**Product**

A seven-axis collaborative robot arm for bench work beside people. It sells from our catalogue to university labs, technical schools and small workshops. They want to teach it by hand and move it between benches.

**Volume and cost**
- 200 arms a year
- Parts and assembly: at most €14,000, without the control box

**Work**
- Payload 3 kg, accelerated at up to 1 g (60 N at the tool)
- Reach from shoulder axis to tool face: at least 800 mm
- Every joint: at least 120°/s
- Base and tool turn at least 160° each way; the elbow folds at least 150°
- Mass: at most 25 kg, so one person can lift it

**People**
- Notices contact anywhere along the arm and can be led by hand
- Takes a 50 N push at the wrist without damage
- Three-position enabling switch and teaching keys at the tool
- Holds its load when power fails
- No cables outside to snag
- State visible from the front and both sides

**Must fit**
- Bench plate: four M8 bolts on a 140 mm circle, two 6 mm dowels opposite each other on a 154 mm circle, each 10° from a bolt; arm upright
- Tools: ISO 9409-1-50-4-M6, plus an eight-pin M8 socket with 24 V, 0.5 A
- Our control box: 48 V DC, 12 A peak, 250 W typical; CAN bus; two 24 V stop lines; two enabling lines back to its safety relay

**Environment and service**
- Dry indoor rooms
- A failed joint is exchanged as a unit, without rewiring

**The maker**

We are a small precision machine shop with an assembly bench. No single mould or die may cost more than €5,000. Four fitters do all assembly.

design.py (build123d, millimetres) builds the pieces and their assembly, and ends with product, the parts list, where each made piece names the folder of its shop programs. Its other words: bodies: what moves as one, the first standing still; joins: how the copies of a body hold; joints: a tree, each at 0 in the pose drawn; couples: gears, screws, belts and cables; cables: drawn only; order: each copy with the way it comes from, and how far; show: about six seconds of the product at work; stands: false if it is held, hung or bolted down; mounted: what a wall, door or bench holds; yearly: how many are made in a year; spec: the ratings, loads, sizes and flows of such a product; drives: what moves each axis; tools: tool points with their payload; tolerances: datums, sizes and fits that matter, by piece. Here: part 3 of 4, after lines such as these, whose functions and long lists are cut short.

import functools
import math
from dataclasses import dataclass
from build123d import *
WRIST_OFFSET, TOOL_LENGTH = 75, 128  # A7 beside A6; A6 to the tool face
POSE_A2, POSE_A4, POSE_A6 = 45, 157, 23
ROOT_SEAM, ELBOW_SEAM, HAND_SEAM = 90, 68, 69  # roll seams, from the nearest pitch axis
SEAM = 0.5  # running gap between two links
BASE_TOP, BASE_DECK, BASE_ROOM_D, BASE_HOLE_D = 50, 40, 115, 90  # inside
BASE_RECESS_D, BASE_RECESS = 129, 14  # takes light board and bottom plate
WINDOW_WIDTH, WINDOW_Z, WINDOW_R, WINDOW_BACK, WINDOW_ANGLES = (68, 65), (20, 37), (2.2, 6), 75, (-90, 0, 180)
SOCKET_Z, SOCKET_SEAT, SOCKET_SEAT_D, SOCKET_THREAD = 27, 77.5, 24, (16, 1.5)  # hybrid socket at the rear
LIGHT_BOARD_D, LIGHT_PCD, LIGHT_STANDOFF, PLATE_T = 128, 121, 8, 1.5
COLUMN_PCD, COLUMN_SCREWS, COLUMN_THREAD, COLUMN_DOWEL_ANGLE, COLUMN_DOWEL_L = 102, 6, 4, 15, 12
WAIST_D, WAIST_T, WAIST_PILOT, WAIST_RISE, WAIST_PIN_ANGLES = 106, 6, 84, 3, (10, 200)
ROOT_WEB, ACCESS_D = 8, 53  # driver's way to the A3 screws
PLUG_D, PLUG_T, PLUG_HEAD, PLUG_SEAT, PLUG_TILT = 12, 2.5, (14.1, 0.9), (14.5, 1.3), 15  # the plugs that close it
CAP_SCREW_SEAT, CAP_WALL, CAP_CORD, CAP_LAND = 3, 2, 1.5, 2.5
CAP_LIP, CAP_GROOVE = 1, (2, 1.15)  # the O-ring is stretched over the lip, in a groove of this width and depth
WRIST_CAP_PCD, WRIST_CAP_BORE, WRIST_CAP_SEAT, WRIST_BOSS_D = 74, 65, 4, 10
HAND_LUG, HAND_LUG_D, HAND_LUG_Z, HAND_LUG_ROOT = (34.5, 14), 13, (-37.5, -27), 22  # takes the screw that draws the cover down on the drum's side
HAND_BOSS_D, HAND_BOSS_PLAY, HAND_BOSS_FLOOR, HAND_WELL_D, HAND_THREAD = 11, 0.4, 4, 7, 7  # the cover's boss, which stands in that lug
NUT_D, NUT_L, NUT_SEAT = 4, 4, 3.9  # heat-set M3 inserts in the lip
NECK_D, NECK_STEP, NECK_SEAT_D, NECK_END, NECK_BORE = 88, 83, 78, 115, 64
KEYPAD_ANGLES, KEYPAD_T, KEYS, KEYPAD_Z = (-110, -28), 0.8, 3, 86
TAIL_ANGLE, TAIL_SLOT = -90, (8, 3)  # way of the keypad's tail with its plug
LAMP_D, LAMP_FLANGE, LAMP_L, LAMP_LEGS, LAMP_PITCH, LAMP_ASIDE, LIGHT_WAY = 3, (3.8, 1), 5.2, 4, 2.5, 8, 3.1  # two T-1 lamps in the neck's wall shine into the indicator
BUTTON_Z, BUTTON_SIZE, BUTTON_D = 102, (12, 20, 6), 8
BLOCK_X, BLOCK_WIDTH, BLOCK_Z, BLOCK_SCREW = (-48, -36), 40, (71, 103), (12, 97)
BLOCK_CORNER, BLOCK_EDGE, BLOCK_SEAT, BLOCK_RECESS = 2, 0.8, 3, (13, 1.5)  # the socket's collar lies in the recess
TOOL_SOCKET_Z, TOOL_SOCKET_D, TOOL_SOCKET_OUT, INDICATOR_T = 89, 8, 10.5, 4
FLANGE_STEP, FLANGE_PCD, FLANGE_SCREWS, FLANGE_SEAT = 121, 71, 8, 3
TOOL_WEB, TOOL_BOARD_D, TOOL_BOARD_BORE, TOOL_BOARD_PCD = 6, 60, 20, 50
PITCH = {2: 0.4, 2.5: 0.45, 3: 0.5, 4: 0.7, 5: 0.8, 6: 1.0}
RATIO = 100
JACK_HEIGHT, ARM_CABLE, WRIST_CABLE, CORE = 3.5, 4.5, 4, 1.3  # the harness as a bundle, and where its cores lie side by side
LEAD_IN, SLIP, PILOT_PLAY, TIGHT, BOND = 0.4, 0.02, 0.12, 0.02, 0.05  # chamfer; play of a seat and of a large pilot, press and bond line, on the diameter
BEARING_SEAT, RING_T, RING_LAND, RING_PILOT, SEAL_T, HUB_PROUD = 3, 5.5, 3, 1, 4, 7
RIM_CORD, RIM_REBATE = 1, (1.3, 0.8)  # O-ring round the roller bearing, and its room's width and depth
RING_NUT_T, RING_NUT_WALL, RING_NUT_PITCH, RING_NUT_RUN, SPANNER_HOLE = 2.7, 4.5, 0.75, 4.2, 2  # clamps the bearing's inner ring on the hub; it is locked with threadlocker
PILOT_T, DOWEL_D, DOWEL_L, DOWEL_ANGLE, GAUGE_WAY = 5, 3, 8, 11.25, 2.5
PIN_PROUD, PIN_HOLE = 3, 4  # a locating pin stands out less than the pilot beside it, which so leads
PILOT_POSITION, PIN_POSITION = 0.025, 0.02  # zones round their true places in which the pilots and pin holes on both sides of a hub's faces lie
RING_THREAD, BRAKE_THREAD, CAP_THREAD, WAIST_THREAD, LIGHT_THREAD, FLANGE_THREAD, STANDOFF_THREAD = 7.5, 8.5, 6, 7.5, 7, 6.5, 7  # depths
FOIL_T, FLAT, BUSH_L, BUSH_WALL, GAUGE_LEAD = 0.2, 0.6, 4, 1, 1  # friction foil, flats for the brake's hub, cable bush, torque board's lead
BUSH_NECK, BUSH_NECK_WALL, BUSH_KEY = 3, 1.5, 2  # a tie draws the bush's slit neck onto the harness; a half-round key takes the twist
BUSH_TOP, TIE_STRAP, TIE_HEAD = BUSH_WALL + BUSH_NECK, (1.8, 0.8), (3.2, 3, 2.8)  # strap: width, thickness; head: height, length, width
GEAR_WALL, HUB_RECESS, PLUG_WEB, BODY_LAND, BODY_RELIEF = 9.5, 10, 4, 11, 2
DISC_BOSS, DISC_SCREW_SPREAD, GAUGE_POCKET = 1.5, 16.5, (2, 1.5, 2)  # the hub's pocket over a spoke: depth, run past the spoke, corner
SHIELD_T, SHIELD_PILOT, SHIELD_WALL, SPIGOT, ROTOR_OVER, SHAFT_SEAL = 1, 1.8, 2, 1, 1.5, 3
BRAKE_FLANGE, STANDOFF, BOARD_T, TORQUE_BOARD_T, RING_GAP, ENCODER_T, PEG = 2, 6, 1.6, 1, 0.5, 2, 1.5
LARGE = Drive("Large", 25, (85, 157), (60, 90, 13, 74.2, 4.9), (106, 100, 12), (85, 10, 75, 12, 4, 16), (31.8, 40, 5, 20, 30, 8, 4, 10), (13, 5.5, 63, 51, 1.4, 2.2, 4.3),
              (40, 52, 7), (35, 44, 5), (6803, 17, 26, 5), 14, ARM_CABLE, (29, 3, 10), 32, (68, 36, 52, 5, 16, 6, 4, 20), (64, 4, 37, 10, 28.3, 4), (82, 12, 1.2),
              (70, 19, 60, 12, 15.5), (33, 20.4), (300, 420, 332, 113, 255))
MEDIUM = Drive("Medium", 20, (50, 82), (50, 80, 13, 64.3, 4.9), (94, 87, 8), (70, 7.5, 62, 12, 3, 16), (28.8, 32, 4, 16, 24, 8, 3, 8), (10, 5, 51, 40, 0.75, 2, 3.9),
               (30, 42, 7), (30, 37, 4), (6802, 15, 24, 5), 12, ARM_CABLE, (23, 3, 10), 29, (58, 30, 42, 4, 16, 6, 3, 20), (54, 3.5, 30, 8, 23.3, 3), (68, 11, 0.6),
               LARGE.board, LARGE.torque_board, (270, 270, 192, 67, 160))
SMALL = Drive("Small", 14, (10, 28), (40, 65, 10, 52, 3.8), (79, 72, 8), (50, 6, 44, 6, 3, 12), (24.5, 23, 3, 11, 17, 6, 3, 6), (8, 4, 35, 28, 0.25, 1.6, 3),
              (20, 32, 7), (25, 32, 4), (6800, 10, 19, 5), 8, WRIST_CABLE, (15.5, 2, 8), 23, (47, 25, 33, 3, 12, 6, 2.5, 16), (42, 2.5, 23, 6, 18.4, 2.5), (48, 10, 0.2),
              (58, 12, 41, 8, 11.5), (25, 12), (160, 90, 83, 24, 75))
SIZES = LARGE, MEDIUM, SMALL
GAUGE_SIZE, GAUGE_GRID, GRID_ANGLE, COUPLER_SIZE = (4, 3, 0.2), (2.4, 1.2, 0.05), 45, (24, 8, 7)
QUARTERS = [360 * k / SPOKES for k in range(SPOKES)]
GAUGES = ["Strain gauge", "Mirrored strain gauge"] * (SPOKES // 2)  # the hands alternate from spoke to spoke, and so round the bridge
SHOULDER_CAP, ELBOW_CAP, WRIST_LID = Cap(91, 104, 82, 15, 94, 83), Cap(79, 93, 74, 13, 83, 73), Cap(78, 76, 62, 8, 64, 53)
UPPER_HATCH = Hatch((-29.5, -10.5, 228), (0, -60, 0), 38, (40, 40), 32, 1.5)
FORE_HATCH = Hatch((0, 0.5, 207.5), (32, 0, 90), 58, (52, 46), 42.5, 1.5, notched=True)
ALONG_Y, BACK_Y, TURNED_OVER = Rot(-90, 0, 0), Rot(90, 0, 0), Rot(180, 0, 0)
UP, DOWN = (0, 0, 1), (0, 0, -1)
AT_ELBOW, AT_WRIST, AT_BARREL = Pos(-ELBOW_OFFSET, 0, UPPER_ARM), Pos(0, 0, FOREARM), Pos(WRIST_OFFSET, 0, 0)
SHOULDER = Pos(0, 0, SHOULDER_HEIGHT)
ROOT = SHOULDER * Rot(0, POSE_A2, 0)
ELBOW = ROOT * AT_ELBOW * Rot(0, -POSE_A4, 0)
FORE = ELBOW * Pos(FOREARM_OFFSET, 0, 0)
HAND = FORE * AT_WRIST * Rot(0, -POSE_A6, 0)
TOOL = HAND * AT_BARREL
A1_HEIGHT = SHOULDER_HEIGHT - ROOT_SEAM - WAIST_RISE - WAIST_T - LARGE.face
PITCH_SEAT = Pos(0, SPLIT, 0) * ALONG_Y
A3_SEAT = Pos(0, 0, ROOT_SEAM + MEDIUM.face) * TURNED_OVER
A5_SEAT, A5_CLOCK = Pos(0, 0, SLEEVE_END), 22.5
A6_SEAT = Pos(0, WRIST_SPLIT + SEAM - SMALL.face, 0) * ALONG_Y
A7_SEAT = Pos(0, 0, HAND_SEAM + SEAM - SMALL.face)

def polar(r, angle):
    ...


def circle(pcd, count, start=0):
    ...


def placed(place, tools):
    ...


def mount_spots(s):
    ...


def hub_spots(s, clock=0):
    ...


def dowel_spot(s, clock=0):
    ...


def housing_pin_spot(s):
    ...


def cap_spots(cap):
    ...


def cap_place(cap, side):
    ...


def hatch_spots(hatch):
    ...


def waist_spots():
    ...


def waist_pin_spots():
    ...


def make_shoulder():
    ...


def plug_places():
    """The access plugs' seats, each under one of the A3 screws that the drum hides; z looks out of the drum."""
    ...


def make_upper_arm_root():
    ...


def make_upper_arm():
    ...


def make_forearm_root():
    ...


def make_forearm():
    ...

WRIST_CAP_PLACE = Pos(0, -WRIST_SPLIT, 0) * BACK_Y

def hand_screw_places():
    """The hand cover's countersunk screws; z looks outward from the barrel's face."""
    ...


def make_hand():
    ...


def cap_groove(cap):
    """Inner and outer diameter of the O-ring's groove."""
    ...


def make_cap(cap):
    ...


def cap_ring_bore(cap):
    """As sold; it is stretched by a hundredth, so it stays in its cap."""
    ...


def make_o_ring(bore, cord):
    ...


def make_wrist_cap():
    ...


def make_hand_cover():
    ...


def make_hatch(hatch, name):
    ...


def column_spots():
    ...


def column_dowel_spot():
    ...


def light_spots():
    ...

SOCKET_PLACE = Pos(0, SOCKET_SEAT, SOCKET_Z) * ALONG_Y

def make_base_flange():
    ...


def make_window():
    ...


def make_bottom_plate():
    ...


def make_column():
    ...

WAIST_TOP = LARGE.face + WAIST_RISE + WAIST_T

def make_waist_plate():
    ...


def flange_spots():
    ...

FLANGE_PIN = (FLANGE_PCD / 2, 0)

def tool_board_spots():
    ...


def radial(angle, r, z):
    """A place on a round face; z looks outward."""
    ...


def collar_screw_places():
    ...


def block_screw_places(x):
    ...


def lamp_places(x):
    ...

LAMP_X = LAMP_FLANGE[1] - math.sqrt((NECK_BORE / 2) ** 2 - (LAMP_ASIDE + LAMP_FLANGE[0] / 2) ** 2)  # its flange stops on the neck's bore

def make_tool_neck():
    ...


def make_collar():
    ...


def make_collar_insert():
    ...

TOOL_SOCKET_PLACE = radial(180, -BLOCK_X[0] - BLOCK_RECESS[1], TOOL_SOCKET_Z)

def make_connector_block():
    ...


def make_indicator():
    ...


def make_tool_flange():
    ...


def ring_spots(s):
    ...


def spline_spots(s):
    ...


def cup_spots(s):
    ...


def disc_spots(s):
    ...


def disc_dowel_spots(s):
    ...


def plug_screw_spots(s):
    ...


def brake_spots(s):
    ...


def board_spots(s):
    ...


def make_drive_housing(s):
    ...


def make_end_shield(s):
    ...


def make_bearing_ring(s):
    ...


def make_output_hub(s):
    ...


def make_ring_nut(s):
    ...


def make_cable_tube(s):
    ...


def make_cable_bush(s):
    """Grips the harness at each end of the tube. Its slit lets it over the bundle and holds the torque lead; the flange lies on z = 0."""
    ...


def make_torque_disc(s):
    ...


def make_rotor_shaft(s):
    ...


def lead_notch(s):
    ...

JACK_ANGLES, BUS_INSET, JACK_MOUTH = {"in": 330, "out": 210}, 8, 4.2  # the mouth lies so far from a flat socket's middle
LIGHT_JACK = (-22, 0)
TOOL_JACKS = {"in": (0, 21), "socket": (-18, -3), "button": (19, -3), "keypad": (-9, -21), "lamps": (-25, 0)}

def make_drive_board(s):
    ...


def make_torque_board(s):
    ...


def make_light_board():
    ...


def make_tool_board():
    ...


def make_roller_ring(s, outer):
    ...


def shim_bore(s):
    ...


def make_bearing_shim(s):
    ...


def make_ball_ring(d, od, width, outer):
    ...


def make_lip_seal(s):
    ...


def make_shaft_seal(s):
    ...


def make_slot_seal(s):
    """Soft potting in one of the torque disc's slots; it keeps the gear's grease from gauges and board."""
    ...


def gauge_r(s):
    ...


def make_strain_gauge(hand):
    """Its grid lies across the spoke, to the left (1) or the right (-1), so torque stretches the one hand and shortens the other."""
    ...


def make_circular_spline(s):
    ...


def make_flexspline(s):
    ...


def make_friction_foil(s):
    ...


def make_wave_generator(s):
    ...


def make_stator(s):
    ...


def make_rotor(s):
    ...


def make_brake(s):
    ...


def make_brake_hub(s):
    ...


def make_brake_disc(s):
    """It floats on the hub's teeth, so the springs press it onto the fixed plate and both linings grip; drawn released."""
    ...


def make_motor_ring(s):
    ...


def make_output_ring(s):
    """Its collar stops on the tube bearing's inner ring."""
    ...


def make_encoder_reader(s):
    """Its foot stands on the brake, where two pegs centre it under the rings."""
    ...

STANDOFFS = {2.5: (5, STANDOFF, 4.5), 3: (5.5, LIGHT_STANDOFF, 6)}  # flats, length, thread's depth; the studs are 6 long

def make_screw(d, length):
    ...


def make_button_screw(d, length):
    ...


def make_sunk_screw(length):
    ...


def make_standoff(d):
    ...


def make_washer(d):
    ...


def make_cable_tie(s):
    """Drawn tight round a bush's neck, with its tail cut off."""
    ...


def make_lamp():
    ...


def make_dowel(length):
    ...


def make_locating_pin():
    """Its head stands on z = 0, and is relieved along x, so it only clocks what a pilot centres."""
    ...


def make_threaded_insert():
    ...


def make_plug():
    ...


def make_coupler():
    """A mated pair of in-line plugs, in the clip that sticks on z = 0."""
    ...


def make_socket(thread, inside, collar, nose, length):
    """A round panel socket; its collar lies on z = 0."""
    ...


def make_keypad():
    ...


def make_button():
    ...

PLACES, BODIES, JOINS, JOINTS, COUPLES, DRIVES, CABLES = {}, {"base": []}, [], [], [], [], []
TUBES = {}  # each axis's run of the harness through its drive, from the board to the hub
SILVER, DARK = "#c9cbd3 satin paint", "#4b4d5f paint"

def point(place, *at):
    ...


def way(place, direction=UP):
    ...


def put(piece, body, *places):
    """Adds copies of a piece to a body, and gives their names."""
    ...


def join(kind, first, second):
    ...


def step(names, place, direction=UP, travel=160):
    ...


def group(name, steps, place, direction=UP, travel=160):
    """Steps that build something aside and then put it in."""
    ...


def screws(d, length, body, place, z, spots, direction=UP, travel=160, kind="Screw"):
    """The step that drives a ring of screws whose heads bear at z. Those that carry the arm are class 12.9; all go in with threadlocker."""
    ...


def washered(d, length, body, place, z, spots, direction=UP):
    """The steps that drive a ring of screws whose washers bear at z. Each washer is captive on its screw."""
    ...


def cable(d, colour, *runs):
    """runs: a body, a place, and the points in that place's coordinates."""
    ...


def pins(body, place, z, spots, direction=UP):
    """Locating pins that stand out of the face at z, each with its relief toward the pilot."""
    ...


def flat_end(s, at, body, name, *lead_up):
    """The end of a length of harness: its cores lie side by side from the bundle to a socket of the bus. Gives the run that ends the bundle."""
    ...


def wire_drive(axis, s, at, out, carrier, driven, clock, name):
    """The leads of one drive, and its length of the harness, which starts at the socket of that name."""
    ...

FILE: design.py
def drive(axis, s, at, carrier, driven, limits, speed, clock=0, reverse=False):
    """Puts one joint drive together. Gives the steps that mount it in its link and those that screw the next link on."""
    out, rotor, size = at * Rot(0, 0, clock), f"{axis} rotor", s.name + " "
    boards = "Small " if s is SMALL else "Large "
    fixed, turning, spinning = (lambda piece, place=place, body=body: put(size + piece, body, place) for place, body in ((at, carrier), (out, driven), (at, rotor)))

    housing, shield, stator, spline, ring, ring_shim, seal, brake = map(fixed, ("drive housing", "end shield", "stator", "circular spline", "bearing ring", "bearing shim", "lip seal", "brake"))
    hub, nut, tube, disc, shim, cup, output_ring = map(turning, ("output hub", "ring nut", "cable tube", "torque disc", "friction foil", "flexspline", "output encoder ring"))
    shaft, magnets, generator, shaft_seal, brake_hub, brake_disc, motor_ring = map(spinning, ("rotor shaft", "rotor", "wave generator", "shaft seal", "brake hub", "brake disc", "motor encoder ring"))
    rollers = fixed("roller bearing outer ring") + turning("roller bearing inner ring")
    front, rear = (fixed(name + " outer ring", at * Pos(0, 0, z)) + spinning(name + " inner ring", at * Pos(0, 0, z)) for name, z in (("rotor bearing", s.bearing_z), ("rear bearing", s.tail_z)))
    small = spinning("tube bearing outer ring", at * Pos(0, 0, s.brake_z)) + turning("tube bearing inner ring", at * Pos(0, 0, s.brake_z))
    o_ring = fixed("rim O-ring", at * Pos(0, 0, s.rim - RIM_REBATE[1] / 2))
    gauges = put(boards + "torque board", driven, out * Pos(0, 0, DISC_BOSS))
    foils = [put(name, driven, out * Rot(0, 0, quarter) * Pos(gauge_r(s), 0, 0))[0] for quarter, name in zip(QUARTERS, GAUGES)]
    potting = put(size + "slot seal", driven, *[out * Rot(0, 0, quarter) for quarter in QUARTERS])
    board, reader = put(boards + "drive board", carrier, at * Pos(0, 0, s.board_z) * Rot(0, 180, 0)), fixed("encoder reader")
    standoffs = put("Standoff M2.5", carrier, *[at * Pos(*spot, s.brake_z) * TURNED_OVER for spot in board_spots(s)])
    front_bush = turning("cable bush", out * Pos(0, 0, s.head))
    rear_bush = put(("Small" if s is SMALL else "Medium") + " cable bush", carrier, at * Pos(0, 0, s.back_z) * TURNED_OVER)
    tie, tie_z = "Small cable tie" if s is SMALL else "Cable tie", BUSH_WALL + BUSH_NECK / 2
    front_tie, rear_tie = put(tie, driven, out * Pos(0, 0, s.head + tie_z)), put(tie, carrier, at * Pos(0, 0, s.back_z - tie_z) * Rot(0, 0, 50 if reverse else 130))
    dowels = put("Dowel", driven, *[out * Pos(*spot, s.cup_z) for spot in disc_dowel_spots(s)])
    hub_pin, housing_pin = pins(driven, out, s.face, [dowel_spot(s)]), pins(carrier, at, 0, [housing_pin_spot(s)], DOWN)

    # Round seats are bonded with retaining compound, which lets go with heat; the brake's hub is driven by its two flats, and its disc is free.
    # The roller bearing's inner ring is bonded on the hub and the ring nut locked with threadlocker, since their short clamp slackens when warm.
    for kind, first, second in (("press", shaft, front[1:] + rear[1:] + small[:1] + shaft_seal), ("press", tube, small[1:]),
                                ("press", hub, hub_pin + dowels + front_bush), ("press", housing, housing_pin), ("press", ring, seal), ("press", board, rear_bush),
                                ("glue", housing, stator + front[:1]), ("glue", shield, rear[:1]), ("glue", shaft, magnets + brake_hub + motor_ring),
                                ("glue", tube, hub + output_ring), ("glue", hub, rollers[1:] + nut),
                                ("glue", disc, gauges + foils + potting), ("solder", board, reader), ("clamp", front_tie, front_bush), ("clamp", rear_tie, rear_bush)):
        join(kind, first, second)

    spindle = [{"put": shaft}, step(magnets, at, DOWN), step(rear, at, DOWN)]
    gauged = [{"put": disc}, {"put": potting, "in_place": "poured"}, step(foils, at), step(gauges, at)]
    output = [{"put": hub}, step(tube, at, DOWN), step(hub_pin, at), step(rollers, at, DOWN), step(nut, at, DOWN), step(dowels, at, DOWN), *group(axis + " sensor", gauged, at, DOWN),
              screws(s.hub[6], s.hub[7], driven, out, s.face - s.bore_depth, disc_spots(s)), step(shim, at, DOWN), step(cup, at, DOWN),
              screws(s.cup[6], s.cup[7], driven, out, s.boss_z - s.cup[2], cup_spots(s), DOWN)]
    cartridge = [{"put": housing}, step(housing_pin, at, DOWN), step(front, at), step(stator, at, DOWN), *group(axis + " spindle", spindle, at, DOWN),
                 step(shield, at, DOWN), step(brake_hub, at, DOWN), step(brake + brake_disc, at, DOWN), screws(2.5, 10, carrier, at, s.lining_z, brake_spots(s), DOWN),
                 step(generator, at), screws(s.plug[1], s.plug[2], rotor, at, s.spline_z + 1 + PLUG_WEB, plug_screw_spots(s)),
                 step(spline, at), screws(s.spline[4], s.spline[5], carrier, at, s.spline_z + s.spline[1], spline_spots(s)),
                 *group(axis + " output", output, at), step(ring_shim, at), step(o_ring, at), *group(axis + " ring", [{"put": ring}, step(seal, at, DOWN)], at),
                 screws(3, 10, carrier, at, s.front + RING_LAND, ring_spots(s)),
                 step(shaft_seal, at, DOWN), step(small, at, DOWN), step(motor_ring, at, DOWN), step(output_ring, at, DOWN), step(standoffs, at, DOWN),
                 *group(axis + " board", [{"put": board}, step(reader, at)], at, DOWN), screws(2.5, 5, carrier, at, s.back_z, board_spots(s), DOWN),
                 step(front_bush, at), step(rear_bush, at, DOWN), {"put": front_tie + rear_tie, "in_place": "tied"}]
    mount = [*group(axis, cartridge, at), screws(3, 25, carrier, at, s.front + RING_LAND, mount_spots(s))]

    parent, child = (driven, carrier) if reverse else (carrier, driven)
    JOINTS.append({"name": axis, "type": "hinge", "on": parent, "moves": child, "at": point(at, 0, 0, s.front - s.bearing[2] / 2), "axis": way(at, DOWN if reverse else UP), "range": limits})
    JOINTS.append({"name": rotor, "type": "hinge", "on": carrier, "moves": rotor, "at": point(at, 0, 0, s.bearing_z), "axis": way(at)})
    COUPLES.append({"follows": rotor, "drive": axis, "ratio": -RATIO, "between": generator + cup, "unit": True})
    DRIVES.append({"joint": axis, "by": stator + magnets, "rated": s.torque[0], "peak": s.torque[1], "speed": speed, "brake": True})
    wire_drive(axis, s, at, out, carrier, driven, clock, "in" if reverse else "out")
    return mount, lambda web=s.hub[5], how=screws: how(s.hub[3], s.hub[4], driven, out, s.face + web, hub_spots(s))

def capped(name, cap, body, place):
    """Steps that close a drum."""
    ring = put(name + " O-ring", body, place * Pos(0, 0, CAP_GROOVE[1] / 2))
    return [*group(f"{name} of {body}", [{"put": put(name, body, place)}, step(ring, place, DOWN, 20)], place), screws(2.5, 8, body, place, CAP_SCREW_SEAT, cap_spots(cap))]


def laid_in(body):
    """The step that lays an in-line plug on its web, round the rim of the cap's opening."""
    return {"put": couplers[body], "path": [way(COUPLERS[body], move) for move in ((0, 0, 12), (0, 20, 0), (0, 0, 80))]}


def hatched(name, hatch, body, place):
    place = place * hatch.place
    return [step(put(name, body, place), place, travel=25), screws(2.5, 6, body, place, hatch.screw_seat, hatch_spots(hatch), travel=25, kind="Button screw")]


A1, A2, A3, A4 = Pos(0, 0, A1_HEIGHT), SHOULDER * PITCH_SEAT, ROOT * A3_SEAT, ROOT * AT_ELBOW * PITCH_SEAT
A5, A6, A7, HERE = FORE * A5_SEAT, HAND * A6_SEAT, TOOL * A7_SEAT, Pos()
ROLL, A6_BACK = [-179, 179], -115  # bent further back than that, the collar would meet the forearm
a1_in, a1_out = drive("A1", LARGE, A1, "base", "shoulder", ROLL, 150)
a2_in, a2_out = drive("A2", LARGE, A2, "shoulder", "upper-arm root", [-90 - POSE_A2, 90 - POSE_A2], 150, clock=POSE_A2)
a3_in, a3_out = drive("A3", MEDIUM, A3, "upper arm", "upper-arm root", ROLL, 150, reverse=True)
a4_in, a4_out = drive("A4", MEDIUM, A4, "upper arm", "forearm root", [POSE_A4 - 175, POSE_A4], 150, clock=-POSE_A4)
a5_in, a5_out = drive("A5", SMALL, A5, "forearm root", "forearm", ROLL, 180, clock=A5_CLOCK)
a6_in, a6_out = drive("A6", SMALL, A6, "hand", "forearm", [A6_BACK - POSE_A6, ROLL[1] - POSE_A6], 180, clock=POSE_A6, reverse=True)
a7_in, a7_out = drive("A7", SMALL, A7, "hand", "tool", ROLL, 180)

base, windows = put("Base flange", "base", HERE), put("Status window", "base", *[Rot(0, 0, a) for a in WINDOW_ANGLES])
light_z = BASE_RECESS - BOARD_T
plate_z = light_z - LIGHT_STANDOFF - PLATE_T
root, plugs = put("Upper-arm root", "upper-arm root", ROOT), put("Access plug", "upper-arm root", *[ROOT * place for place in plug_places()])
waist_plate, waist_pins = put("Waist plate", "shoulder", A1), pins("shoulder", A1, WAIST_TOP, waist_pin_spots())
column_dowel, flange_pin = put("Column dowel", "base", Pos(*column_dowel_spot(), BASE_DECK)), pins("tool", TOOL, NECK_END, [FLANGE_PIN])
elbow_link, forearm = put("Forearm root", "forearm root", ELBOW), put("Forearm", "forearm", FORE)
# The in-line plugs lie on the backs of three webs, behind a cap or hatch, where the harness parts with the links
COUPLERS = {"upper-arm root": ROOT * PITCH_SEAT * Pos(-38, 0, LARGE.face + LARGE.hub[5]) * Rot(0, 0, -90), "forearm root": ELBOW * PITCH_SEAT * Pos(0, -33, MEDIUM.face + MEDIUM.hub[5]),
            "forearm": A5 * Pos(29, 0, SMALL.face + SMALL.hub[5]) * Rot(0, 0, 90)}
couplers = {body: put("In-line plug", body, place) for body, place in COUPLERS.items()}
neck, collar, port = (put(name, "tool", TOOL) for name in ("Tool neck", "Collar", "Connector block"))
keypad, button, indicator = (put(name, "tool", TOOL) for name in ("Keypad", "Enabling button", "Indicator"))
lamps = put("Indicator lamp", "tool", *placed(TOOL, lamp_places(LAMP_X)))
inserts = put("Collar insert", "tool", TOOL, TOOL * Pos(0, 0, NECK_STEP + NECK_END) * TURNED_OVER)
cover, nuts = put("Hand cover", "hand", HAND), put("Threaded insert", "hand", *[HAND * place * Pos(0, 0, -NUT_SEAT) for place in hand_screw_places()])
tool_floor, tool_socket = HAND_SEAM + SEAM + TOOL_WEB, TOOL * TOOL_SOCKET_PLACE
for kind, first, second in (("glue", base, windows), ("press", root, plugs), ("press", cover, nuts), ("glue", collar, keypad), ("glue", collar, button), ("glue", neck, inserts + lamps), ("glue", port, indicator),
                            ("press", waist_plate, waist_pins), ("press", base, column_dowel), ("press", neck, flange_pin),
                            ("glue", root, couplers["upper-arm root"]), ("glue", elbow_link, couplers["forearm root"]), ("glue", forearm, couplers["forearm"])):
    join(kind, first, second)

waist = [{"put": put("Column", "base", HERE)}, *a1_in, *group("waist plate", [{"put": waist_plate}, step(waist_pins, A1)], A1), a1_out(), step(put("Shoulder", "shoulder", SHOULDER), HERE),
         screws(3, 12, "shoulder", A1, LARGE.face + WAIST_RISE, waist_spots(), DOWN)]
upper = [{"put": put("Upper arm", "upper arm", ROOT)}, *a3_in, step(root, A3), *a3_out(ROOT_WEB, washered),
         *(step([plug], ROOT * place, travel=15) for plug, place in zip(plugs, plug_places())), laid_in("upper-arm root")]
into_hatch = [way(A5, (0, 0, 12)), way(A5, (-29, 0, 0)), way(A5, (0, 0, 16)), way(FORE * FORE_HATCH.place, (0, 0, 60))]
elbow = [{"put": elbow_link}, *a5_in, step(forearm, A5), *a5_out(how=washered), {"put": couplers["forearm"], "path": into_hatch}, laid_in("forearm root")]
hand = [{"put": put("Hand", "hand", HAND)}, *a6_in, *a7_in,
        *group("cover", [{"put": cover}, *(step([nut], HAND * place, travel=15) for nut, place in zip(nuts, hand_screw_places()))], A7, DOWN),
        *washered(3, 10, "hand", HAND, HAND_LUG_Z[0] - HAND_BOSS_FLOOR, [HAND_LUG], DOWN),
        *(step(put("Sunk screw M3x8", "hand", HAND * place), HAND * place, travel=30) for place in hand_screw_places())]
tool = [*group("neck", [{"put": neck}, step(flange_pin, A7)], A7), a7_out(TOOL_WEB), step(put("Standoff M2.5", "tool", *[TOOL * Pos(*at, tool_floor) for at in tool_board_spots()]), A7),
        step(put("Tool board", "tool", TOOL * Pos(0, 0, tool_floor + STANDOFF)), A7), screws(2.5, 5, "tool", TOOL, tool_floor + STANDOFF + BOARD_T, tool_board_spots()),
        {"put": lamps, "path": [way(TOOL, (10, 0, 0)), way(TOOL, (0, 0, 30))]}, step(collar, A7), step(button, TOOL, (1, 0, 0), 30), step(keypad, TOOL * radial(sum(KEYPAD_ANGLES) / 2, 0, 0), travel=30),
        *(step(put("Sunk screw M3x16", "tool", TOOL * place), TOOL * place, travel=25) for place in collar_screw_places()),
        step(inserts, A7), step(port, tool_socket, travel=25), step(put("Screw M2.5x16", "tool", *[TOOL * place for place in block_screw_places(BLOCK_X[0] + BLOCK_SEAT)]), tool_socket, travel=25),
        step(put("Tool socket", "tool", tool_socket), tool_socket, travel=25), step(indicator, A7),
        step(put("Tool flange", "tool", TOOL), A7), screws(2.5, 8, "tool", TOOL, NECK_END + FLANGE_SEAT, flange_spots())]
ORDER = [{"put": base}, *(step([name], Rot(0, 0, a), (1, 0, 0), 30) for name, a in zip(windows, WINDOW_ANGLES)), step(put("Base socket", "base", SOCKET_PLACE), SOCKET_PLACE, travel=30),
         *group("waist", waist, HERE), step(column_dowel, HERE, DOWN), screws(COLUMN_THREAD, 20, "base", HERE, BASE_DECK, column_spots(), DOWN),
         step(put("Light board", "base", Pos(0, 0, light_z)), HERE, DOWN), step(put("Standoff M3", "base", *[Pos(*at, light_z) * TURNED_OVER for at in light_spots()]), HERE, DOWN),
         step(put("Bottom plate", "base", Pos(0, 0, plate_z)), HERE, DOWN), step(put("Button screw M3x6", "base", *[Pos(*at, plate_z) * TURNED_OVER for at in light_spots()]), HERE, DOWN),
         *a2_in, *group("upper arm", upper, A2), *a2_out(how=washered), *a4_in, *group("forearm", elbow, A4), *a4_out(how=washered),
         *group("hand", hand, A6, DOWN), *a6_out(how=washered), *tool,
         *capped("Shoulder cap", SHOULDER_CAP, "shoulder", SHOULDER * cap_place(SHOULDER_CAP, -1)), *capped("Shoulder cap", SHOULDER_CAP, "upper-arm root", ROOT * cap_place(SHOULDER_CAP, 1)),
         *capped("Elbow cap", ELBOW_CAP, "upper arm", ROOT * AT_ELBOW * cap_place(ELBOW_CAP, -1)), *capped("Elbow cap", ELBOW_CAP, "forearm root", ELBOW * cap_place(ELBOW_CAP, 1)),
         *capped("Wrist lid", WRIST_LID, "forearm", FORE * AT_WRIST * cap_place(WRIST_LID, 1)),
         step(put("Wrist cap", "hand", HAND * WRIST_CAP_PLACE), A6, DOWN), screws(3, 8, "hand", HAND * WRIST_CAP_PLACE, WRIST_CAP_SEAT, circle(WRIST_CAP_PCD, 4)),
         *hatched("Upper-arm hatch", UPPER_HATCH, "upper arm", ROOT), *hatched("Forearm hatch", FORE_HATCH, "forearm", FORE)]


# ------------------------------------------------------------------ harness, from plug to plug
def backward(runs):
    return [(body, place, points[::-1]) for body, place, points in runs[::-1]]


def coupled(body, side):
    """The run into one end of a link's in-line plug."""
    return body, COUPLERS[body], [(side * (COUPLER_SIZE[0] / 2 + out), 0, COUPLER_SIZE[2] / 2) for out in (3, 0)]


def past_brake(s, at, body):
    """The runs through the notches of brake and board, and on to the socket."""
    coil, r = s.brake[0] / 2, max(lead_notch(s) + 5, s.brake[0] / 2 - 3.5)
    over = [(1, r, -1), (2, r - 1.5, 3.3), (4, r - 6, 5.3), (7.5, r / 2, 5), (9.5, 2, 4.5), (12.5, -6, 3)]
    return (body, at, [(2, s.body / 2 + 1.5, s.shield_z - 0.5), (2, coil + 2, s.shield_z - 5), (1.5, (coil + r) / 2 - 0.2, s.brake_z + 0.5)]), flat_end(s, at, body, "in", *over)


cable(ARM_CABLE, "orange", ("base", SOCKET_PLACE, [(0, 0, -8), (0, 0, -25)]), ("base", HERE, [(3, 30, SOCKET_Z + 1)]), flat_end(LARGE, A1, "base", "in", (7, 12, 12), (9, 2, 8), (12.5, -6, 3.5)))
cable(2.5, "black", ("base", SOCKET_PLACE, [(-3, 3, -8), (-4, 3, -22)]), ("base", HERE, [(-4, 25, SOCKET_Z - 4), (-6, 8, BASE_RECESS + 4), (-11, 1, BASE_RECESS + 1.8), (LIGHT_JACK[0] + JACK_MOUTH, 0, BASE_RECESS + 1.4)]))
cable(ARM_CABLE, "orange", *TUBES["A1"], ("shoulder", SHOULDER, [(0, -7, -79), (0, -22, -68), (0, -48, -57), (1, -62, -53)]), *past_brake(LARGE, A2, "shoulder"))
cable(ARM_CABLE, "orange", *TUBES["A2"], ("upper-arm root", ROOT, [(-2, 46, 0), (-5, 60, -8), (-13, 66, -22), (-24, 61, -35), (-32, 49, -36), (-37, 40, -27)]), coupled("upper-arm root", -1))
cable(ARM_CABLE, "orange", *TUBES["A3"], ("upper-arm root", ROOT, [(0, 4, 77), (-3, 11, 70.5), (-10, 22, 68), (-20, 34, 64), (-29, 42, 52), (-35, 42, 36), (-37, 39, 24)]), coupled("upper-arm root", 1))
cable(ARM_CABLE, "orange", flat_end(MEDIUM, A3, "upper arm", "out", (1, 6, 20), (-5, 3, 11), (-10, -4, 5.5)),
      ("upper arm", ROOT, [(13, -14, 245), (17, -27, 275), (14, -37, 305), (0, -45, 330), (-16, -43, 342), (-33, -42, 345), (-47, -49, 344.5)]), *past_brake(MEDIUM, A4, "upper arm"))
cable(ARM_CABLE, "orange", *TUBES["A4"], ("forearm root", ELBOW, [(-3, 45, 0), (-11, 57, 1), (-25, 60, 7), (-36, 52, 18), (-34, 42, 28), (-25, 38, 32)]), coupled("forearm root", -1))
cable(ARM_CABLE, "orange", *backward([coupled("forearm root", 1)]), ("forearm root", ELBOW, [(28, 38.5, 36), (42, 34, 45)]), flat_end(SMALL, A5, "forearm root", "in", (3, 22, 11), (5, 10, 7), (7, 0, 5.5)))
cable(WRIST_CABLE, "orange", *TUBES["A5"], ("forearm", FORE, [(-1, -2, 174), (-2, -11, 181), (1, -23, 181), (10, -31, 177), (21, -31, 172.5), (27.5, -23, 170)]), coupled("forearm", -1))
cable(WRIST_CABLE, "orange", *TUBES["A6"], ("forearm", FORE, [(0, 58, 387), (-1, 63, 372), (-3, 62, 330), (-1, 62, 275), (0, 57, 248), (2, 46, 225), (12, 36, 200), (23, 31, 182), (28, 24, 172)]), coupled("forearm", 1))
cable(WRIST_CABLE, "orange", flat_end(SMALL, A6, "hand", "out", (1.5, 26.8, -8), (1, 26.5, -1), (0.7, 25, 4), (0, 20.5, 6.8), (-2, 14, 7), (-5.5, 4, 6.5), (-8, -2.5, 4.5)),
      ("hand", HAND, [(1.5, -37, -28.8), (3, -31, -32.6), (11, -23, -34.5), (30, -14, -34), (42, -9, -36)]), flat_end(SMALL, A7, "hand", "in", (-24, -6, 11), (-11, 5, 9), (0, 8, 7.5), (7, 2, 5.5)))
tool_top = tool_floor + STANDOFF + BOARD_T
on_tool = {name: (*at, tool_top + JACK_HEIGHT) for name, at in TOOL_JACKS.items()}
cable(WRIST_CABLE, "orange", *TUBES["A7"], ("tool", TOOL, [(0, 0, tool_top - 2)]))
cable(CORE, "orange", ("tool", TOOL, [(0, 0, tool_top - 2), (0, 2, tool_top + 2), (0, 6.5, tool_top + 3.5), (0, 12.5, tool_top + 1.8), (0, TOOL_JACKS["in"][1] - JACK_MOUTH, tool_top + 1.1)]))
cable(CORE, "black", ("tool", TOOL, [on_tool["socket"], (-19.5, -2.5, TOOL_SOCKET_Z + 1.5), (-24, -1.5, TOOL_SOCKET_Z + 3), (-33, 0, TOOL_SOCKET_Z + 0.8), (BLOCK_X[0] + BLOCK_RECESS[1] + 7, 0, TOOL_SOCKET_Z)]))
cable(2, "black", ("tool", TOOL, [on_tool["button"], (22, -1, BUTTON_Z - 5), (30, 0, BUTTON_Z), (NECK_SEAT_D / 2 + 0.5, 0, BUTTON_Z)]))
cable(1, "black", ("tool", TOOL, [on_tool["keypad"], (-8, -21.5, KEYPAD_Z + 3.5), (-5, -23, KEYPAD_Z + 4.5), (-1.5, -27, KEYPAD_Z + 1.8), *((*polar(r, TAIL_ANGLE), KEYPAD_Z) for r in (32, 48))]))
for side in (-1, 1):
    for leg, colour in ((1, "green"), (-1, "grey")):
        x, y, z = LAMP_X + LAMP_LEGS, side * LAMP_ASIDE, BLOCK_Z[1] + INDICATOR_T / 2 + leg * LAMP_PITCH / 2
        rise = [(TOOL_JACKS["lamps"][0], side + leg / 2, tool_top + JACK_HEIGHT), (-24.5, side * 4 + leg / 2, tool_top + 8), (x + 5.5 + leg, y, z - 6 - leg)]
        cable(0.8, colour, ("tool", TOOL, [*rise, (x + 3.5 + leg / 2, y, z - 0.8), (x, y, z)]))


# ------------------------------------------------------------------ pieces
def made(name, material, finish):
    return {name: {"folder": name.lower().replace(" ", "_").replace("-", "_"), "material": material, "finish": finish}}


def bought(name, what, material, finish, grams, **more):
    return {name: {"bought": what, "material": material, "finish": finish, "grams": grams, **more}}


def thread(d, pitch, z0, z1, male=False, at=(0, 0)):
    return {"male": male, "d": d, "pitch": pitch, "from": [*at, z0], "to": [*at, z1]}


AL, AL_HARD, CAST = "aluminium 6061-T6", "aluminium 7075-T6", "aluminium A356"  # the castings are A356-T6
# Gears and turned caps are sealed, but hatches, printed covers, bottom plate and tool end have no gaskets: dry rooms only
PIECES = {}
for material, finish, names in (
        (CAST, SILVER, ("Shoulder", "Upper-arm root", "Upper arm", "Forearm root", "Forearm", "Hand")),
        (AL, SILVER, ("Base flange", "Column", "Wrist lid", "Tool neck", "Connector block")), (AL, DARK, ("Shoulder cap", "Elbow cap")), (AL, "aluminium", ("Waist plate", "Collar")),
        (AL_HARD, "dark grey aluminium", ("Tool flange",)), ("aluminium 5052-H32", "aluminium", ("Bottom plate",)),
        ("PA12", SILVER, ("Wrist cap", "Hand cover", "Upper-arm hatch", "Forearm hatch")), ("PA12", "black plastic", ("Collar insert",)), ("resin", "#4fdc4f plastic", ("Status window", "Indicator")),
        ("FR4", "green", ("Large drive board", "Small drive board", "Large torque board", "Small torque board", "Light board", "Tool board")),
        (AL, "aluminium", [f"{s.name} {piece}" for s in SIZES for piece in ("drive housing", "bearing ring", "end shield")]),
        (AL_HARD, "aluminium", [f"{s.name} {piece}" for s in SIZES for piece in ("output hub", "rotor shaft")]),
        ("alloy steel 42CrMo4", "bright steel", [f"{s.name} torque disc" for s in SIZES]),  # from bar that is sold quenched and tempered
        ("steel C45", "blackened steel", [f"{s.name} ring nut" for s in SIZES]),
        ("stainless steel 304", "stainless steel", [f"{s.name} cable tube" for s in SIZES]), ("rubber NBR", "black rubber", [f"{s.name} cable bush" for s in SIZES])):
    for name in names:
        PIECES |= made(name, material, finish)
for s in SIZES:
    size, (bearing, gears, stator, rotor, brake) = s.name + " ", s.grams
    rollers = "crossed roller bearing {} x {} x {}, split outer ring".format(*s.bearing)
    reducer = f"strain wave reducer, high-torque cup set {s.frame} with hollow wave generator, {RATIO} to 1, {s.torque[0]} N m"
    motor = f"frameless servo motor kit, stator {s.spline[0]} x {s.motor[0]}, rotor bore {s.motor[3]}, 48 V, {s.motor[4]} N m, with thermistor"
    holding = f"spring-applied hollow-shaft brake {s.brake[2]} N m, 12 V, 5 W, floating disc, toothed hub of bore {s.shaft_rear} with two flats"
    encoder = f"absolute magnetic encoder kit, two rings and reader, bores {s.shaft_rear} and {s.tube}, 19 bit, 3.3 V"
    balls, rear = ("thin section bearing {} x {} x {}, radial, sealed".format(*sizes) for sizes in (s.rotor_bearing, s.rear_bearing))
    rear_grams = 0.0042 * (s.rear_bearing[1] ** 2 - s.rear_bearing[0] ** 2) * s.rear_bearing[2]
    for piece, *entry in (("roller bearing outer ring", rollers, "bearing steel", "ground steel", round(0.58 * bearing)), ("roller bearing inner ring", rollers, "bearing steel", "ground steel", round(0.42 * bearing)),
                          ("circular spline", reducer, "ductile iron", "grey steel", round(0.5 * gears)), ("flexspline", reducer, "alloy steel", "bright steel", round(0.2 * gears)),
                          ("wave generator", reducer, "bearing steel", "bright steel", round(0.3 * gears)),
                          ("stator", motor, "laminated silicon steel, copper", "copper", stator), ("rotor", motor, "steel ring with neodymium magnets", "nickel", rotor),
                          ("friction foil", f"diamond-coated friction shim for cup set {s.frame}, friction 0.5", "spring steel", "nickel", round(s.disc[2] ** 2 / 1350, 1)),
                          ("brake hub", holding, "steel C45", "bright steel", round(0.04 * brake)), ("brake disc", holding, "friction lining", "black plastic", round(0.06 * brake)),
                          ("bearing shim", f"precision shim {shim_bore(s)} x {s.bearing[1]}, graded from 0.1 to 0.4 in steps of 0.01", "spring steel", "bright steel", round(s.bearing[1] / 40, 1)),
                          ("motor encoder ring", encoder, "steel, magnetic layer", "blackened steel", round(0.5 * s.shaft_rear)), ("output encoder ring", encoder, "steel, magnetic layer", "blackened steel", round(0.3 * s.tube)),
                          ("encoder reader", encoder, "glass-epoxy", "black plastic", 2), ("lip seal", f"lip seal {s.hub[0]} x {s.hub[0] + 2 * SEAL_T} x {SEAL_T}, low friction", "rubber NBR", "black rubber", 3),
                          ("rotor bearing outer ring", balls, "bearing steel", "steel", round(0.35 * s.rotor_bearing[1])), ("rotor bearing inner ring", balls, "bearing steel", "steel", round(0.33 * s.rotor_bearing[0])),
                          ("rear bearing outer ring", rear, "bearing steel", "steel", round(0.6 * rear_grams)), ("rear bearing inner ring", rear, "bearing steel", "steel", round(0.4 * rear_grams)),
                          ("shaft seal", f"lip seal {s.tube} x {s.tube + 2 * SHAFT_SEAL} x {SHAFT_SEAL}, type G", "rubber NBR", "black rubber", 1),
                          ("slot seal", "soft grease-proof potting gel, poured", "silicone", "light grey rubber", round(s.disc[2] * s.disc[5] * s.disc[1] / 1100, 1))):
        PIECES |= bought(size + piece, *entry)
    PIECES |= bought(size + "brake", holding, "mild steel S235", "zinc steel", round(0.9 * brake), threads=[thread(2.5, PITCH[2.5], s.brake_z, s.brake_z + STANDOFF_THREAD, at=at) for at in board_spots(s)])
    PIECES |= {f"{size}tube bearing {ring} ring": {"bought": f"BEARING {s.tube_bearing[0]}"} for ring in ("outer", "inner")}
    PIECES[size + "rim O-ring"] = {"bought": f"ORING {s.bearing[1]}x{RIM_CORD}"}
    PIECES[size + "output hub"]["threads"] = [thread(s.bearing[0], RING_NUT_PITCH, 0, RING_NUT_RUN, True)]
    PIECES[size + "ring nut"]["threads"] = [thread(s.bearing[0], RING_NUT_PITCH, BEARING_SEAT, BEARING_SEAT - RING_NUT_T)]
for name in PLACES:
    for word, standard in (("Screw ", "ISO4762 "), ("Sunk screw ", "ISO10642 "), ("Button screw ", "ISO7380 ")):
        if name.startswith(word):
            PIECES[name] = {"bought": name.replace(word, standard), "finish": "steel"}
for d, (flats, length, depth) in STANDOFFS.items():
    PIECES |= bought(f"Standoff M{d}", f"male-female hexagon standoff M{d} x {length} + 6, {flats} across flats, brass", "brass", "brass", round(d * length / 12, 1),
                     threads=[thread(d, PITCH[d], 0, -6, True), thread(d, PITCH[d], length, length - depth)])
PIECES |= {f"{name} O-ring": {"bought": f"ORING {cap_ring_bore(cap)}x{CAP_CORD}"} for name, cap in (("Shoulder cap", SHOULDER_CAP), ("Elbow cap", ELBOW_CAP), ("Wrist lid", WRIST_LID))}
PIECES |= {f"Washer M{d}": {"bought": f"ISO7089 M{d}", "finish": "steel"} for d in (4, 5)} | bought("Washer M3", "small hardened washer M3, ISO 7092, 300 HV", "hardened steel", "steel", 0.08)
PIECES["Threaded insert"] = {"bought": f"INSERT M3x{NUT_L}"}
for name, length in (("Dowel", DOWEL_L), ("Column dowel", COLUMN_DOWEL_L)):
    PIECES |= bought(name, f"hardened dowel pin {DOWEL_D} m6 x {length}, steel, ISO 8734", "hardened steel, 60 HRC", "ground steel", round(0.055 * length, 2))
PIECES |= bought("Locating pin", f"hardened and ground dowel pin {DOWEL_D} m6 x {DOWEL_L}, steel, with a diamond head {PIN_PROUD} high", "hardened steel, 60 HRC", "ground steel", 0.4)
PIECES |= bought("In-line plug", "slim in-line connector pair, 10 poles, 6.5 A a contact, 250 V, keyed and latching, in a self-adhesive clip", "PBT", "black plastic", 3)
for name, angle in zip(GAUGES, (GRID_ANGLE, -GRID_ANGLE)):
    PIECES |= bought(name, f"foil strain gauge for steel, one shear grid at {angle:+} degrees, 350 ohm 0.3 %, encapsulated, with leads", "polyimide", "#c8802a plastic", 0.01)
for name in ("Cable tie", "Small cable tie"):
    PIECES |= bought(name, f"cable tie {TIE_STRAP[0]} x 71, nylon, 36 N", "PA6", "natural white nylon", 0.05, flexible=True)
PIECES |= bought("Indicator lamp", f"LED {LAMP_D} mm, green, 60 degrees, 3.2 V, 20 mA, prewired", "epoxy", "#4fdc4f plastic", 0.2)
PIECES |= bought("Access plug", f"headed blanking plug {PLUG_D} mm", "silicone", "light grey rubber", 0.4)
PIECES |= bought("Base socket", "round hybrid panel socket M17, power 63 V 20 A, bus, stop lines and enabling lines", "brass", "nickel", 35, threads=[thread(*SOCKET_THREAD, 0, -8, True)])
PIECES |= bought("Tool socket", "circular connector M8 A, 8 pins, panel, 30 V, 1.5 A", "brass", "blackened steel", 6, threads=[thread(TOOL_SOCKET_D, 1, 0, -7, True)])
PIECES |= bought("Keypad", f"membrane keypad, {KEYS} keys, self-adhesive", "PET", "#6d7080 plastic", 1)
PIECES |= bought("Enabling button", "three-position enabling switch (off, on, off), two channels, 24 V", "PC", "#a9acb8 plastic", 4)


def pinned(s, z, pilot, hole, way):
    """Tolerances of the pilot and the pin's hole of a turned piece at a hub's face, which lies at z; the hole goes up (1) or down (-1) from there."""
    middle = z + PILOT_T / 2
    return {"datums": [[0, pilot / 2 + 1, z], [pilot / 2, 0, middle]],
            "features": [{"at": [0, 0, middle], "d": pilot, "position": PILOT_POSITION}, {"at": [*dowel_spot(s), z + way * PIN_PROUD / 2], "d": hole, "size": "H7", "position": PIN_POSITION}]}


def dowelled(s, z, hole):
    """Tolerances of the holes for the torque disc's dowels. They meet at once with the cable tube, and are measured from its seat."""
    return [{"at": [*at, z], "d": hole, "size": "H7", "position": PIN_POSITION} for at in disc_dowel_spots(s)]


# These pilots are turned, and their pin holes reamed in another set-up; the cast webs have both cut in one.
TOLERANCES = {name: pinned(s, z, s.hub[1], DOWEL_D + SLIP, 1) for name, s, z in (("Waist plate", LARGE, LARGE.face), ("Tool neck", SMALL, HAND_SEAM + SEAM))}
TOLERANCES |= {f"{s.name} output hub": pinned(s, s.face, s.hub[1] - SLIP, DOWEL_D - TIGHT, -1) for s in SIZES}
for s in SIZES:
    TOLERANCES[f"{s.name} output hub"]["features"] += dowelled(s, (s.cup_z + DOWEL_L) / 2, DOWEL_D - TIGHT)
    TOLERANCES[f"{s.name} torque disc"] = {"datums": [[*polar(s.disc[0] / 2 - 1, 45), 0], [s.cup[3] / 2, 0, s.cup_z / 2]], "features": dowelled(s, s.cup_z / 2, DOWEL_D + SLIP)}


def copies(name, shape):
    return [place * shape for place in PLACES[name]]


if __name__ == "__main__":
    assembly = Compound(children=[
        *copies("Base flange", make_base_flange()),  # Base flange
        *copies("Column", make_column()),  # Column
        *copies("Bottom plate", make_bottom_plate()),  # Bottom plate
        *copies("Light board", make_light_board()),  # Light board
        *copies("Waist plate", make_waist_plate()),  # Waist plate
        *copies("Shoulder", make_shoulder()),  # Shoulder
        *copies("Upper-arm root", make_upper_arm_root()),  # Upper-arm root
        *copies("Upper arm", make_upper_arm()),  # Upper arm
        *copies("Forearm root", make_forearm_root()),  # Forearm root
        *copies("Forearm", make_forearm()),  # Forearm
        *copies("Hand", make_hand()),  # Hand
        *copies("Hand cover", make_hand_cover()),  # Hand cover
        *copies("Wrist cap", make_wrist_cap()),  # Wrist cap
        *copies("Tool neck", make_tool_neck()),  # Tool neck
        *copies("Collar", make_collar()),  # Collar
        *copies("Collar insert", make_collar_insert()),  # Collar insert
        *copies("Connector block", make_connector_block()),  # Connector block
        *copies("Indicator", make_indicator()),  # Indicator
        *copies("Keypad", make_keypad()),  # Keypad
        *copies("Tool board", make_tool_board()),  # Tool board
        *copies("Tool flange", make_tool_flange()),  # Tool flange
        *copies("Dowel", make_dowel(DOWEL_L)),  # Dowel
        *copies("Column dowel", make_dowel(COLUMN_DOWEL_L)),  # Column dowel
        *copies("Locating pin", make_locating_pin()),  # Locating pin
        *copies("In-line plug", make_coupler()),  # In-line plug
        *copies("Threaded insert", make_threaded_insert()),  # Threaded insert
        *copies("Strain gauge", make_strain_gauge(1)),  # Strain gauge
        *copies("Mirrored strain gauge", make_strain_gauge(-1)),  # Mirrored strain gauge
        *copies("Indicator lamp", make_lamp()),  # Indicator lamp
        *copies("Cable tie", make_cable_tie(MEDIUM)),  # Cable tie
        *copies("Small cable tie", make_cable_tie(SMALL)),  # Small cable tie
        *copies("Status window", make_window()),  # Status window
        *copies("Enabling button", make_button()),  # Enabling button
        *copies("Access plug", make_plug()),  # Access plug
        *copies("Base socket", make_socket(SOCKET_THREAD[0], 8, 20, 17, 14)),  # Base socket
        *copies("Tool socket", make_socket(TOOL_SOCKET_D, 7, 10, TOOL_SOCKET_D, TOOL_SOCKET_OUT)),  # Tool socket
        *copies("Upper-arm hatch", make_hatch(UPPER_HATCH, "upper arm")),  # Upper-arm hatch
        *copies("Forearm hatch", make_hatch(FORE_HATCH, "forearm")),  # Forearm hatch
        *copies("Shoulder cap", make_cap(SHOULDER_CAP)),  # Shoulder cap
        *copies("Shoulder cap O-ring", make_o_ring(cap_groove(SHOULDER_CAP)[0], CAP_CORD)),  # Shoulder cap O-ring
        *copies("Elbow cap", make_cap(ELBOW_CAP)),  # Elbow cap
        *copies("Elbow cap O-ring", make_o_ring(cap_groove(ELBOW_CAP)[0], CAP_CORD)),  # Elbow cap O-ring
        *copies("Wrist lid", make_cap(WRIST_LID)),  # Wrist lid
        *copies("Wrist lid O-ring", make_o_ring(cap_groove(WRIST_LID)[0], CAP_CORD)),  # Wrist lid O-ring
        *copies("Large drive housing", make_drive_housing(LARGE)),  # Large drive housing
        *copies("Large bearing ring", make_bearing_ring(LARGE)),  # Large bearing ring

        *copies("Large end shield", make_end_shield(LARGE)),  # Large end shield
        *copies("Large ring nut", make_ring_nut(LARGE)),  # Large ring nut
        *copies("Large output hub", make_output_hub(LARGE)),  # Large output hub
        *copies("Large cable tube", make_cable_tube(LARGE)),  # Large cable tube
        *copies("Large cable bush", make_cable_bush(LARGE)),  # Large cable bush
        *copies("Large torque disc", make_torque_disc(LARGE)),  # Large torque disc
        *copies("Large friction foil", make_friction_foil(LARGE)),  # Large friction foil
        *copies("Large rotor shaft", make_rotor_shaft(LARGE)),  # Large rotor shaft
        *copies("Large lip seal", make_lip_seal(LARGE)),  # Large lip seal
        *copies("Large shaft seal", make_shaft_seal(LARGE)),  # Large shaft seal
        *copies("Large slot seal", make_slot_seal(LARGE)),  # Large slot seal
        *copies("Large rim O-ring", make_o_ring(LARGE.bearing[1], RIM_CORD)),  # Large rim O-ring
        *copies("Large circular spline", make_circular_spline(LARGE)),  # Large circular spline
        *copies("Large flexspline", make_flexspline(LARGE)),  # Large flexspline
        *copies("Large wave generator", make_wave_generator(LARGE)),  # Large wave generator
        *copies("Large stator", make_stator(LARGE)),  # Large stator
        *copies("Large rotor", make_rotor(LARGE)),  # Large rotor
        *copies("Large brake", make_brake(LARGE)),  # Large brake
        *copies("Large brake disc", make_brake_disc(LARGE)),  # Large brake disc
        *copies("Large brake hub", make_brake_hub(LARGE)),  # Large brake hub
        *copies("Large bearing shim", make_bearing_shim(LARGE)),  # Large bearing shim
        *copies("Large encoder reader", make_encoder_reader(LARGE)),  # Large encoder reader
        *copies("Large drive board", make_drive_board(LARGE)),  # Large drive board
        *copies("Large torque board", make_torque_board(LARGE)),  # Large torque board
        *copies("Large motor encoder ring", make_motor_ring(LARGE)),  # Large motor encoder ring
        *copies("Large output encoder ring", make_output_ring(LARGE)),  # Large output encoder ring
        *copies("Large roller bearing outer ring", make_roller_ring(LARGE, outer=True)),  # Large roller bearing outer ring
        *copies("Large rotor bearing outer ring", make_ball_ring(*LARGE.rotor_bearing, outer=True)),  # Large rotor bearing outer ring
        *copies("Large rear bearing outer ring", make_ball_ring(*LARGE.rear_bearing, outer=True)),  # Large rear bearing outer ring
        *copies("Large tube bearing outer ring", make_ball_ring(*LARGE.tube_bearing[1:], outer=True)),  # Large tube bearing outer ring
        *copies("Large roller bearing inner ring", make_roller_ring(LARGE, outer=False)),  # Large roller bearing inner ring
        *copies("Large rotor bearing inner ring", make_ball_ring(*LARGE.rotor_bearing, outer=False)),  # Large rotor bearing inner ring
        *copies("Large rear bearing inner ring", make_ball_ring(*LARGE.rear_bearing, outer=False)),  # Large rear bearing inner ring
        *copies("Large tube bearing inner ring", make_ball_ring(*LARGE.tube_bearing[1:], outer=False)),  # Large tube bearing inner ring
        *copies("Medium drive housing", make_drive_housing(MEDIUM)),  # Medium drive housing
        *copies("Medium bearing ring", make_bearing_ring(MEDIUM)),  # Medium bearing ring
        *copies("Medium end shield", make_end_shield(MEDIUM)),  # Medium end shield
        *copies("Medium ring nut", make_ring_nut(MEDIUM)),  # Medium ring nut
        *copies("Medium output hub", make_output_hub(MEDIUM)),  # Medium output hub
        *copies("Medium cable tube", make_cable_tube(MEDIUM)),  # Medium cable tube
        *copies("Medium cable bush", make_cable_bush(MEDIUM)),  # Medium cable bush
        *copies("Medium torque disc", make_torque_disc(MEDIUM)),  # Medium torque disc
        *copies("Medium friction foil", make_friction_foil(MEDIUM)),  # Medium friction foil
        *copies("Medium rotor shaft", make_rotor_shaft(MEDIUM)),  # Medium rotor shaft
        *copies("Medium lip seal", make_lip_seal(MEDIUM)),  # Medium lip seal
        *copies("Medium shaft seal", make_shaft_seal(MEDIUM)),  # Medium shaft seal
        *copies("Medium slot seal", make_slot_seal(MEDIUM)),  # Medium slot seal
        *copies("Medium rim O-ring", make_o_ring(MEDIUM.bearing[1], RIM_CORD)),  # Medium rim O-ring
        *copies("Medium circular spline", make_circular_spline(MEDIUM)),  # Medium circular spline
        *copies("Medium flexspline", make_flexspline(MEDIUM)),  # Medium flexspline
        *copies("Medium wave generator", make_wave_generator(MEDIUM)),  # Medium wave generator
        *copies("Medium stator", make_stator(MEDIUM)),  # Medium stator
        *copies("Medium rotor", make_rotor(MEDIUM)),  # Medium rotor
        *copies("Medium brake", make_brake(MEDIUM)),  # Medium brake
        *copies("Medium brake disc", make_brake_disc(MEDIUM)),  # Medium brake disc
        *copies("Medium brake hub", make_brake_hub(MEDIUM)),  # Medium brake hub
        *copies("Medium bearing shim", make_bearing_shim(MEDIUM)),  # Medium bearing shim
        *copies("Medium encoder reader", make_encoder_reader(MEDIUM)),  # Medium encoder reader
        *copies("Medium motor encoder ring", make_motor_ring(MEDIUM)),  # Medium motor encoder ring
        *copies("Medium output encoder ring", make_output_ring(MEDIUM)),  # Medium output encoder ring
        *copies("Medium roller bearing outer ring", make_roller_ring(MEDIUM, outer=True)),  # Medium roller bearing outer ring
        *copies("Medium rotor bearing outer ring", make_ball_ring(*MEDIUM.rotor_bearing, outer=True)),  # Medium rotor bearing outer ring
        *copies("Medium rear bearing outer ring", make_ball_ring(*MEDIUM.rear_bearing, outer=True)),  # Medium rear bearing outer ring
        *copies("Medium tube bearing outer ring", make_ball_ring(*MEDIUM.tube_bearing[1:], outer=True)),  # Medium tube bearing outer ring
        *copies("Medium roller bearing inner ring", make_roller_ring(MEDIUM, outer=False)),  # Medium roller bearing inner ring
        *copies("Medium rotor bearing inner ring", make_ball_ring(*MEDIUM.rotor_bearing, outer=False)),  # Medium rotor bearing inner ring
        *copies("Medium rear bearing inner ring", make_ball_ring(*MEDIUM.rear_bearing, outer=False)),  # Medium rear bearing inner ring
        *copies("Medium tube bearing inner ring", make_ball_ring(*MEDIUM.tube_bearing[1:], outer=False)),  # Medium tube bearing inner ring
        *copies("Small drive housing", make_drive_housing(SMALL)),  # Small drive housing
        *copies("Small bearing ring", make_bearing_ring(SMALL)),  # Small bearing ring
        *copies("Small end shield", make_end_shield(SMALL)),  # Small end shield
        *copies("Small ring nut", make_ring_nut(SMALL)),  # Small ring nut
        *copies("Small output hub", make_output_hub(SMALL)),  # Small output hub
        *copies("Small cable tube", make_cable_tube(SMALL)),  # Small cable tube
        *copies("Small cable bush", make_cable_bush(SMALL)),  # Small cable bush
        *copies("Small torque disc", make_torque_disc(SMALL)),  # Small torque disc
        *copies("Small friction foil", make_friction_foil(SMALL)),  # Small friction foil
        *copies("Small rotor shaft", make_rotor_shaft(SMALL)),  # Small rotor shaft
        *copies("Small lip seal", make_lip_seal(SMALL)),  # Small lip seal
        *copies("Small shaft seal", make_shaft_seal(SMALL)),  # Small shaft seal
        *copies("Small slot seal", make_slot_seal(SMALL)),  # Small slot seal
        *copies("Small rim O-ring", make_o_ring(SMALL.bearing[1], RIM_CORD)),  # Small rim O-ring
        *copies("Small circular spline", make_circular_spline(SMALL)),  # Small circular spline
        *copies("Small flexspline", make_flexspline(SMALL)),  # Small flexspline
        *copies("Small wave generator", make_wave_generator(SMALL)),  # Small wave generator
        *copies("Small stator", make_stator(SMALL)),  # Small stator
        *copies("Small rotor", make_rotor(SMALL)),  # Small rotor
        *copies("Small brake", make_brake(SMALL)),  # Small brake
        *copies("Small brake disc", make_brake_disc(SMALL)),  # Small brake disc
        *copies("Small brake hub", make_brake_hub(SMALL)),  # Small brake hub
        *copies("Small bearing shim", make_bearing_shim(SMALL)),  # Small bearing shim
        *copies("Small encoder reader", make_encoder_reader(SMALL)),  # Small encoder reader
        *copies("Small drive board", make_drive_board(SMALL)),  # Small drive board
        *copies("Small torque board", make_torque_board(SMALL)),  # Small torque board
        *copies("Small motor encoder ring", make_motor_ring(SMALL)),  # Small motor encoder ring
        *copies("Small output encoder ring", make_output_ring(SMALL)),  # Small output encoder ring
        *copies("Small roller bearing outer ring", make_roller_ring(SMALL, outer=True)),  # Small roller bearing outer ring
        *copies("Small rotor bearing outer ring", make_ball_ring(*SMALL.rotor_bearing, outer=True)),  # Small rotor bearing outer ring
        *copies("Small rear bearing outer ring", make_ball_ring(*SMALL.rear_bearing, outer=True)),  # Small rear bearing outer ring
        *copies("Small tube bearing outer ring", make_ball_ring(*SMALL.tube_bearing[1:], outer=True)),  # Small tube bearing outer ring
        *copies("Small roller bearing inner ring", make_roller_ring(SMALL, outer=False)),  # Small roller bearing inner ring
        *copies("Small rotor bearing inner ring", make_ball_ring(*SMALL.rotor_bearing, outer=False)),  # Small rotor bearing inner ring
        *copies("Small rear bearing inner ring", make_ball_ring(*SMALL.rear_bearing, outer=False)),  # Small rear bearing inner ring
        *copies("Small tube bearing inner ring", make_ball_ring(*SMALL.tube_bearing[1:], outer=False)),  # Small tube bearing inner ring
        *copies("Standoff M2.5", make_standoff(2.5)),  # Standoff M2.5
        *copies("Standoff M3", make_standoff(3)),  # Standoff M3
        *copies("Button screw M2.5x6", make_button_screw(2.5, 6)),  # Button screw M2.5x6
        *copies("Button screw M3x6", make_button_screw(3, 6)),  # Button screw M3x6
        *copies("Screw M2.5x10", make_screw(2.5, 10)),  # Screw M2.5x10
        *copies("Screw M2.5x16", make_screw(2.5, 16)),  # Screw M2.5x16
        *copies("Screw M2.5x5", make_screw(2.5, 5)),  # Screw M2.5x5
        *copies("Screw M2.5x8", make_screw(2.5, 8)),  # Screw M2.5x8
        *copies("Screw M2x8", make_screw(2, 8)),  # Screw M2x8
        *copies("Screw M3x10", make_screw(3, 10)),  # Screw M3x10
        *copies("Screw M3x12", make_screw(3, 12)),  # Screw M3x12
        *copies("Screw M3x16", make_screw(3, 16)),  # Screw M3x16
        *copies("Screw M3x20", make_screw(3, 20)),  # Screw M3x20
        *copies("Screw M3x25", make_screw(3, 25)),  # Screw M3x25
        *copies("Screw M3x6", make_screw(3, 6)),  # Screw M3x6
        *copies("Screw M3x8", make_screw(3, 8)),  # Screw M3x8
        *copies("Screw M4x10", make_screw(4, 10)),  # Screw M4x10
        *copies("Screw M4x16", make_screw(4, 16)),  # Screw M4x16
        *copies("Screw M4x20", make_screw(4, 20)),  # Screw M4x20
        *copies("Screw M5x16", make_screw(5, 16)),  # Screw M5x16
        *copies("Sunk screw M3x16", make_sunk_screw(16)),  # Sunk screw M3x16
        *copies("Sunk screw M3x8", make_sunk_screw(8)),  # Sunk screw M3x8
        *copies("Washer M3", make_washer(3)),  # Washer M3
        *copies("Washer M4", make_washer(4)),  # Washer M4
        *copies("Washer M5", make_washer(5)),  # Washer M5
    ])

product = {
    "name": "Seven-axis collaborative robot arm",
    "yearly": 200,
    "pieces": PIECES,
    "bodies": BODIES,
    "joins": JOINS,
    "joints": JOINTS,
    "couples": COUPLES,
    "tolerances": TOLERANCES,
    "drives": DRIVES,
    "tools": [{"on": "Tool flange-1", "at": point(TOOL, 0, 0, TOOL_LENGTH), "payload_kg": 3}],
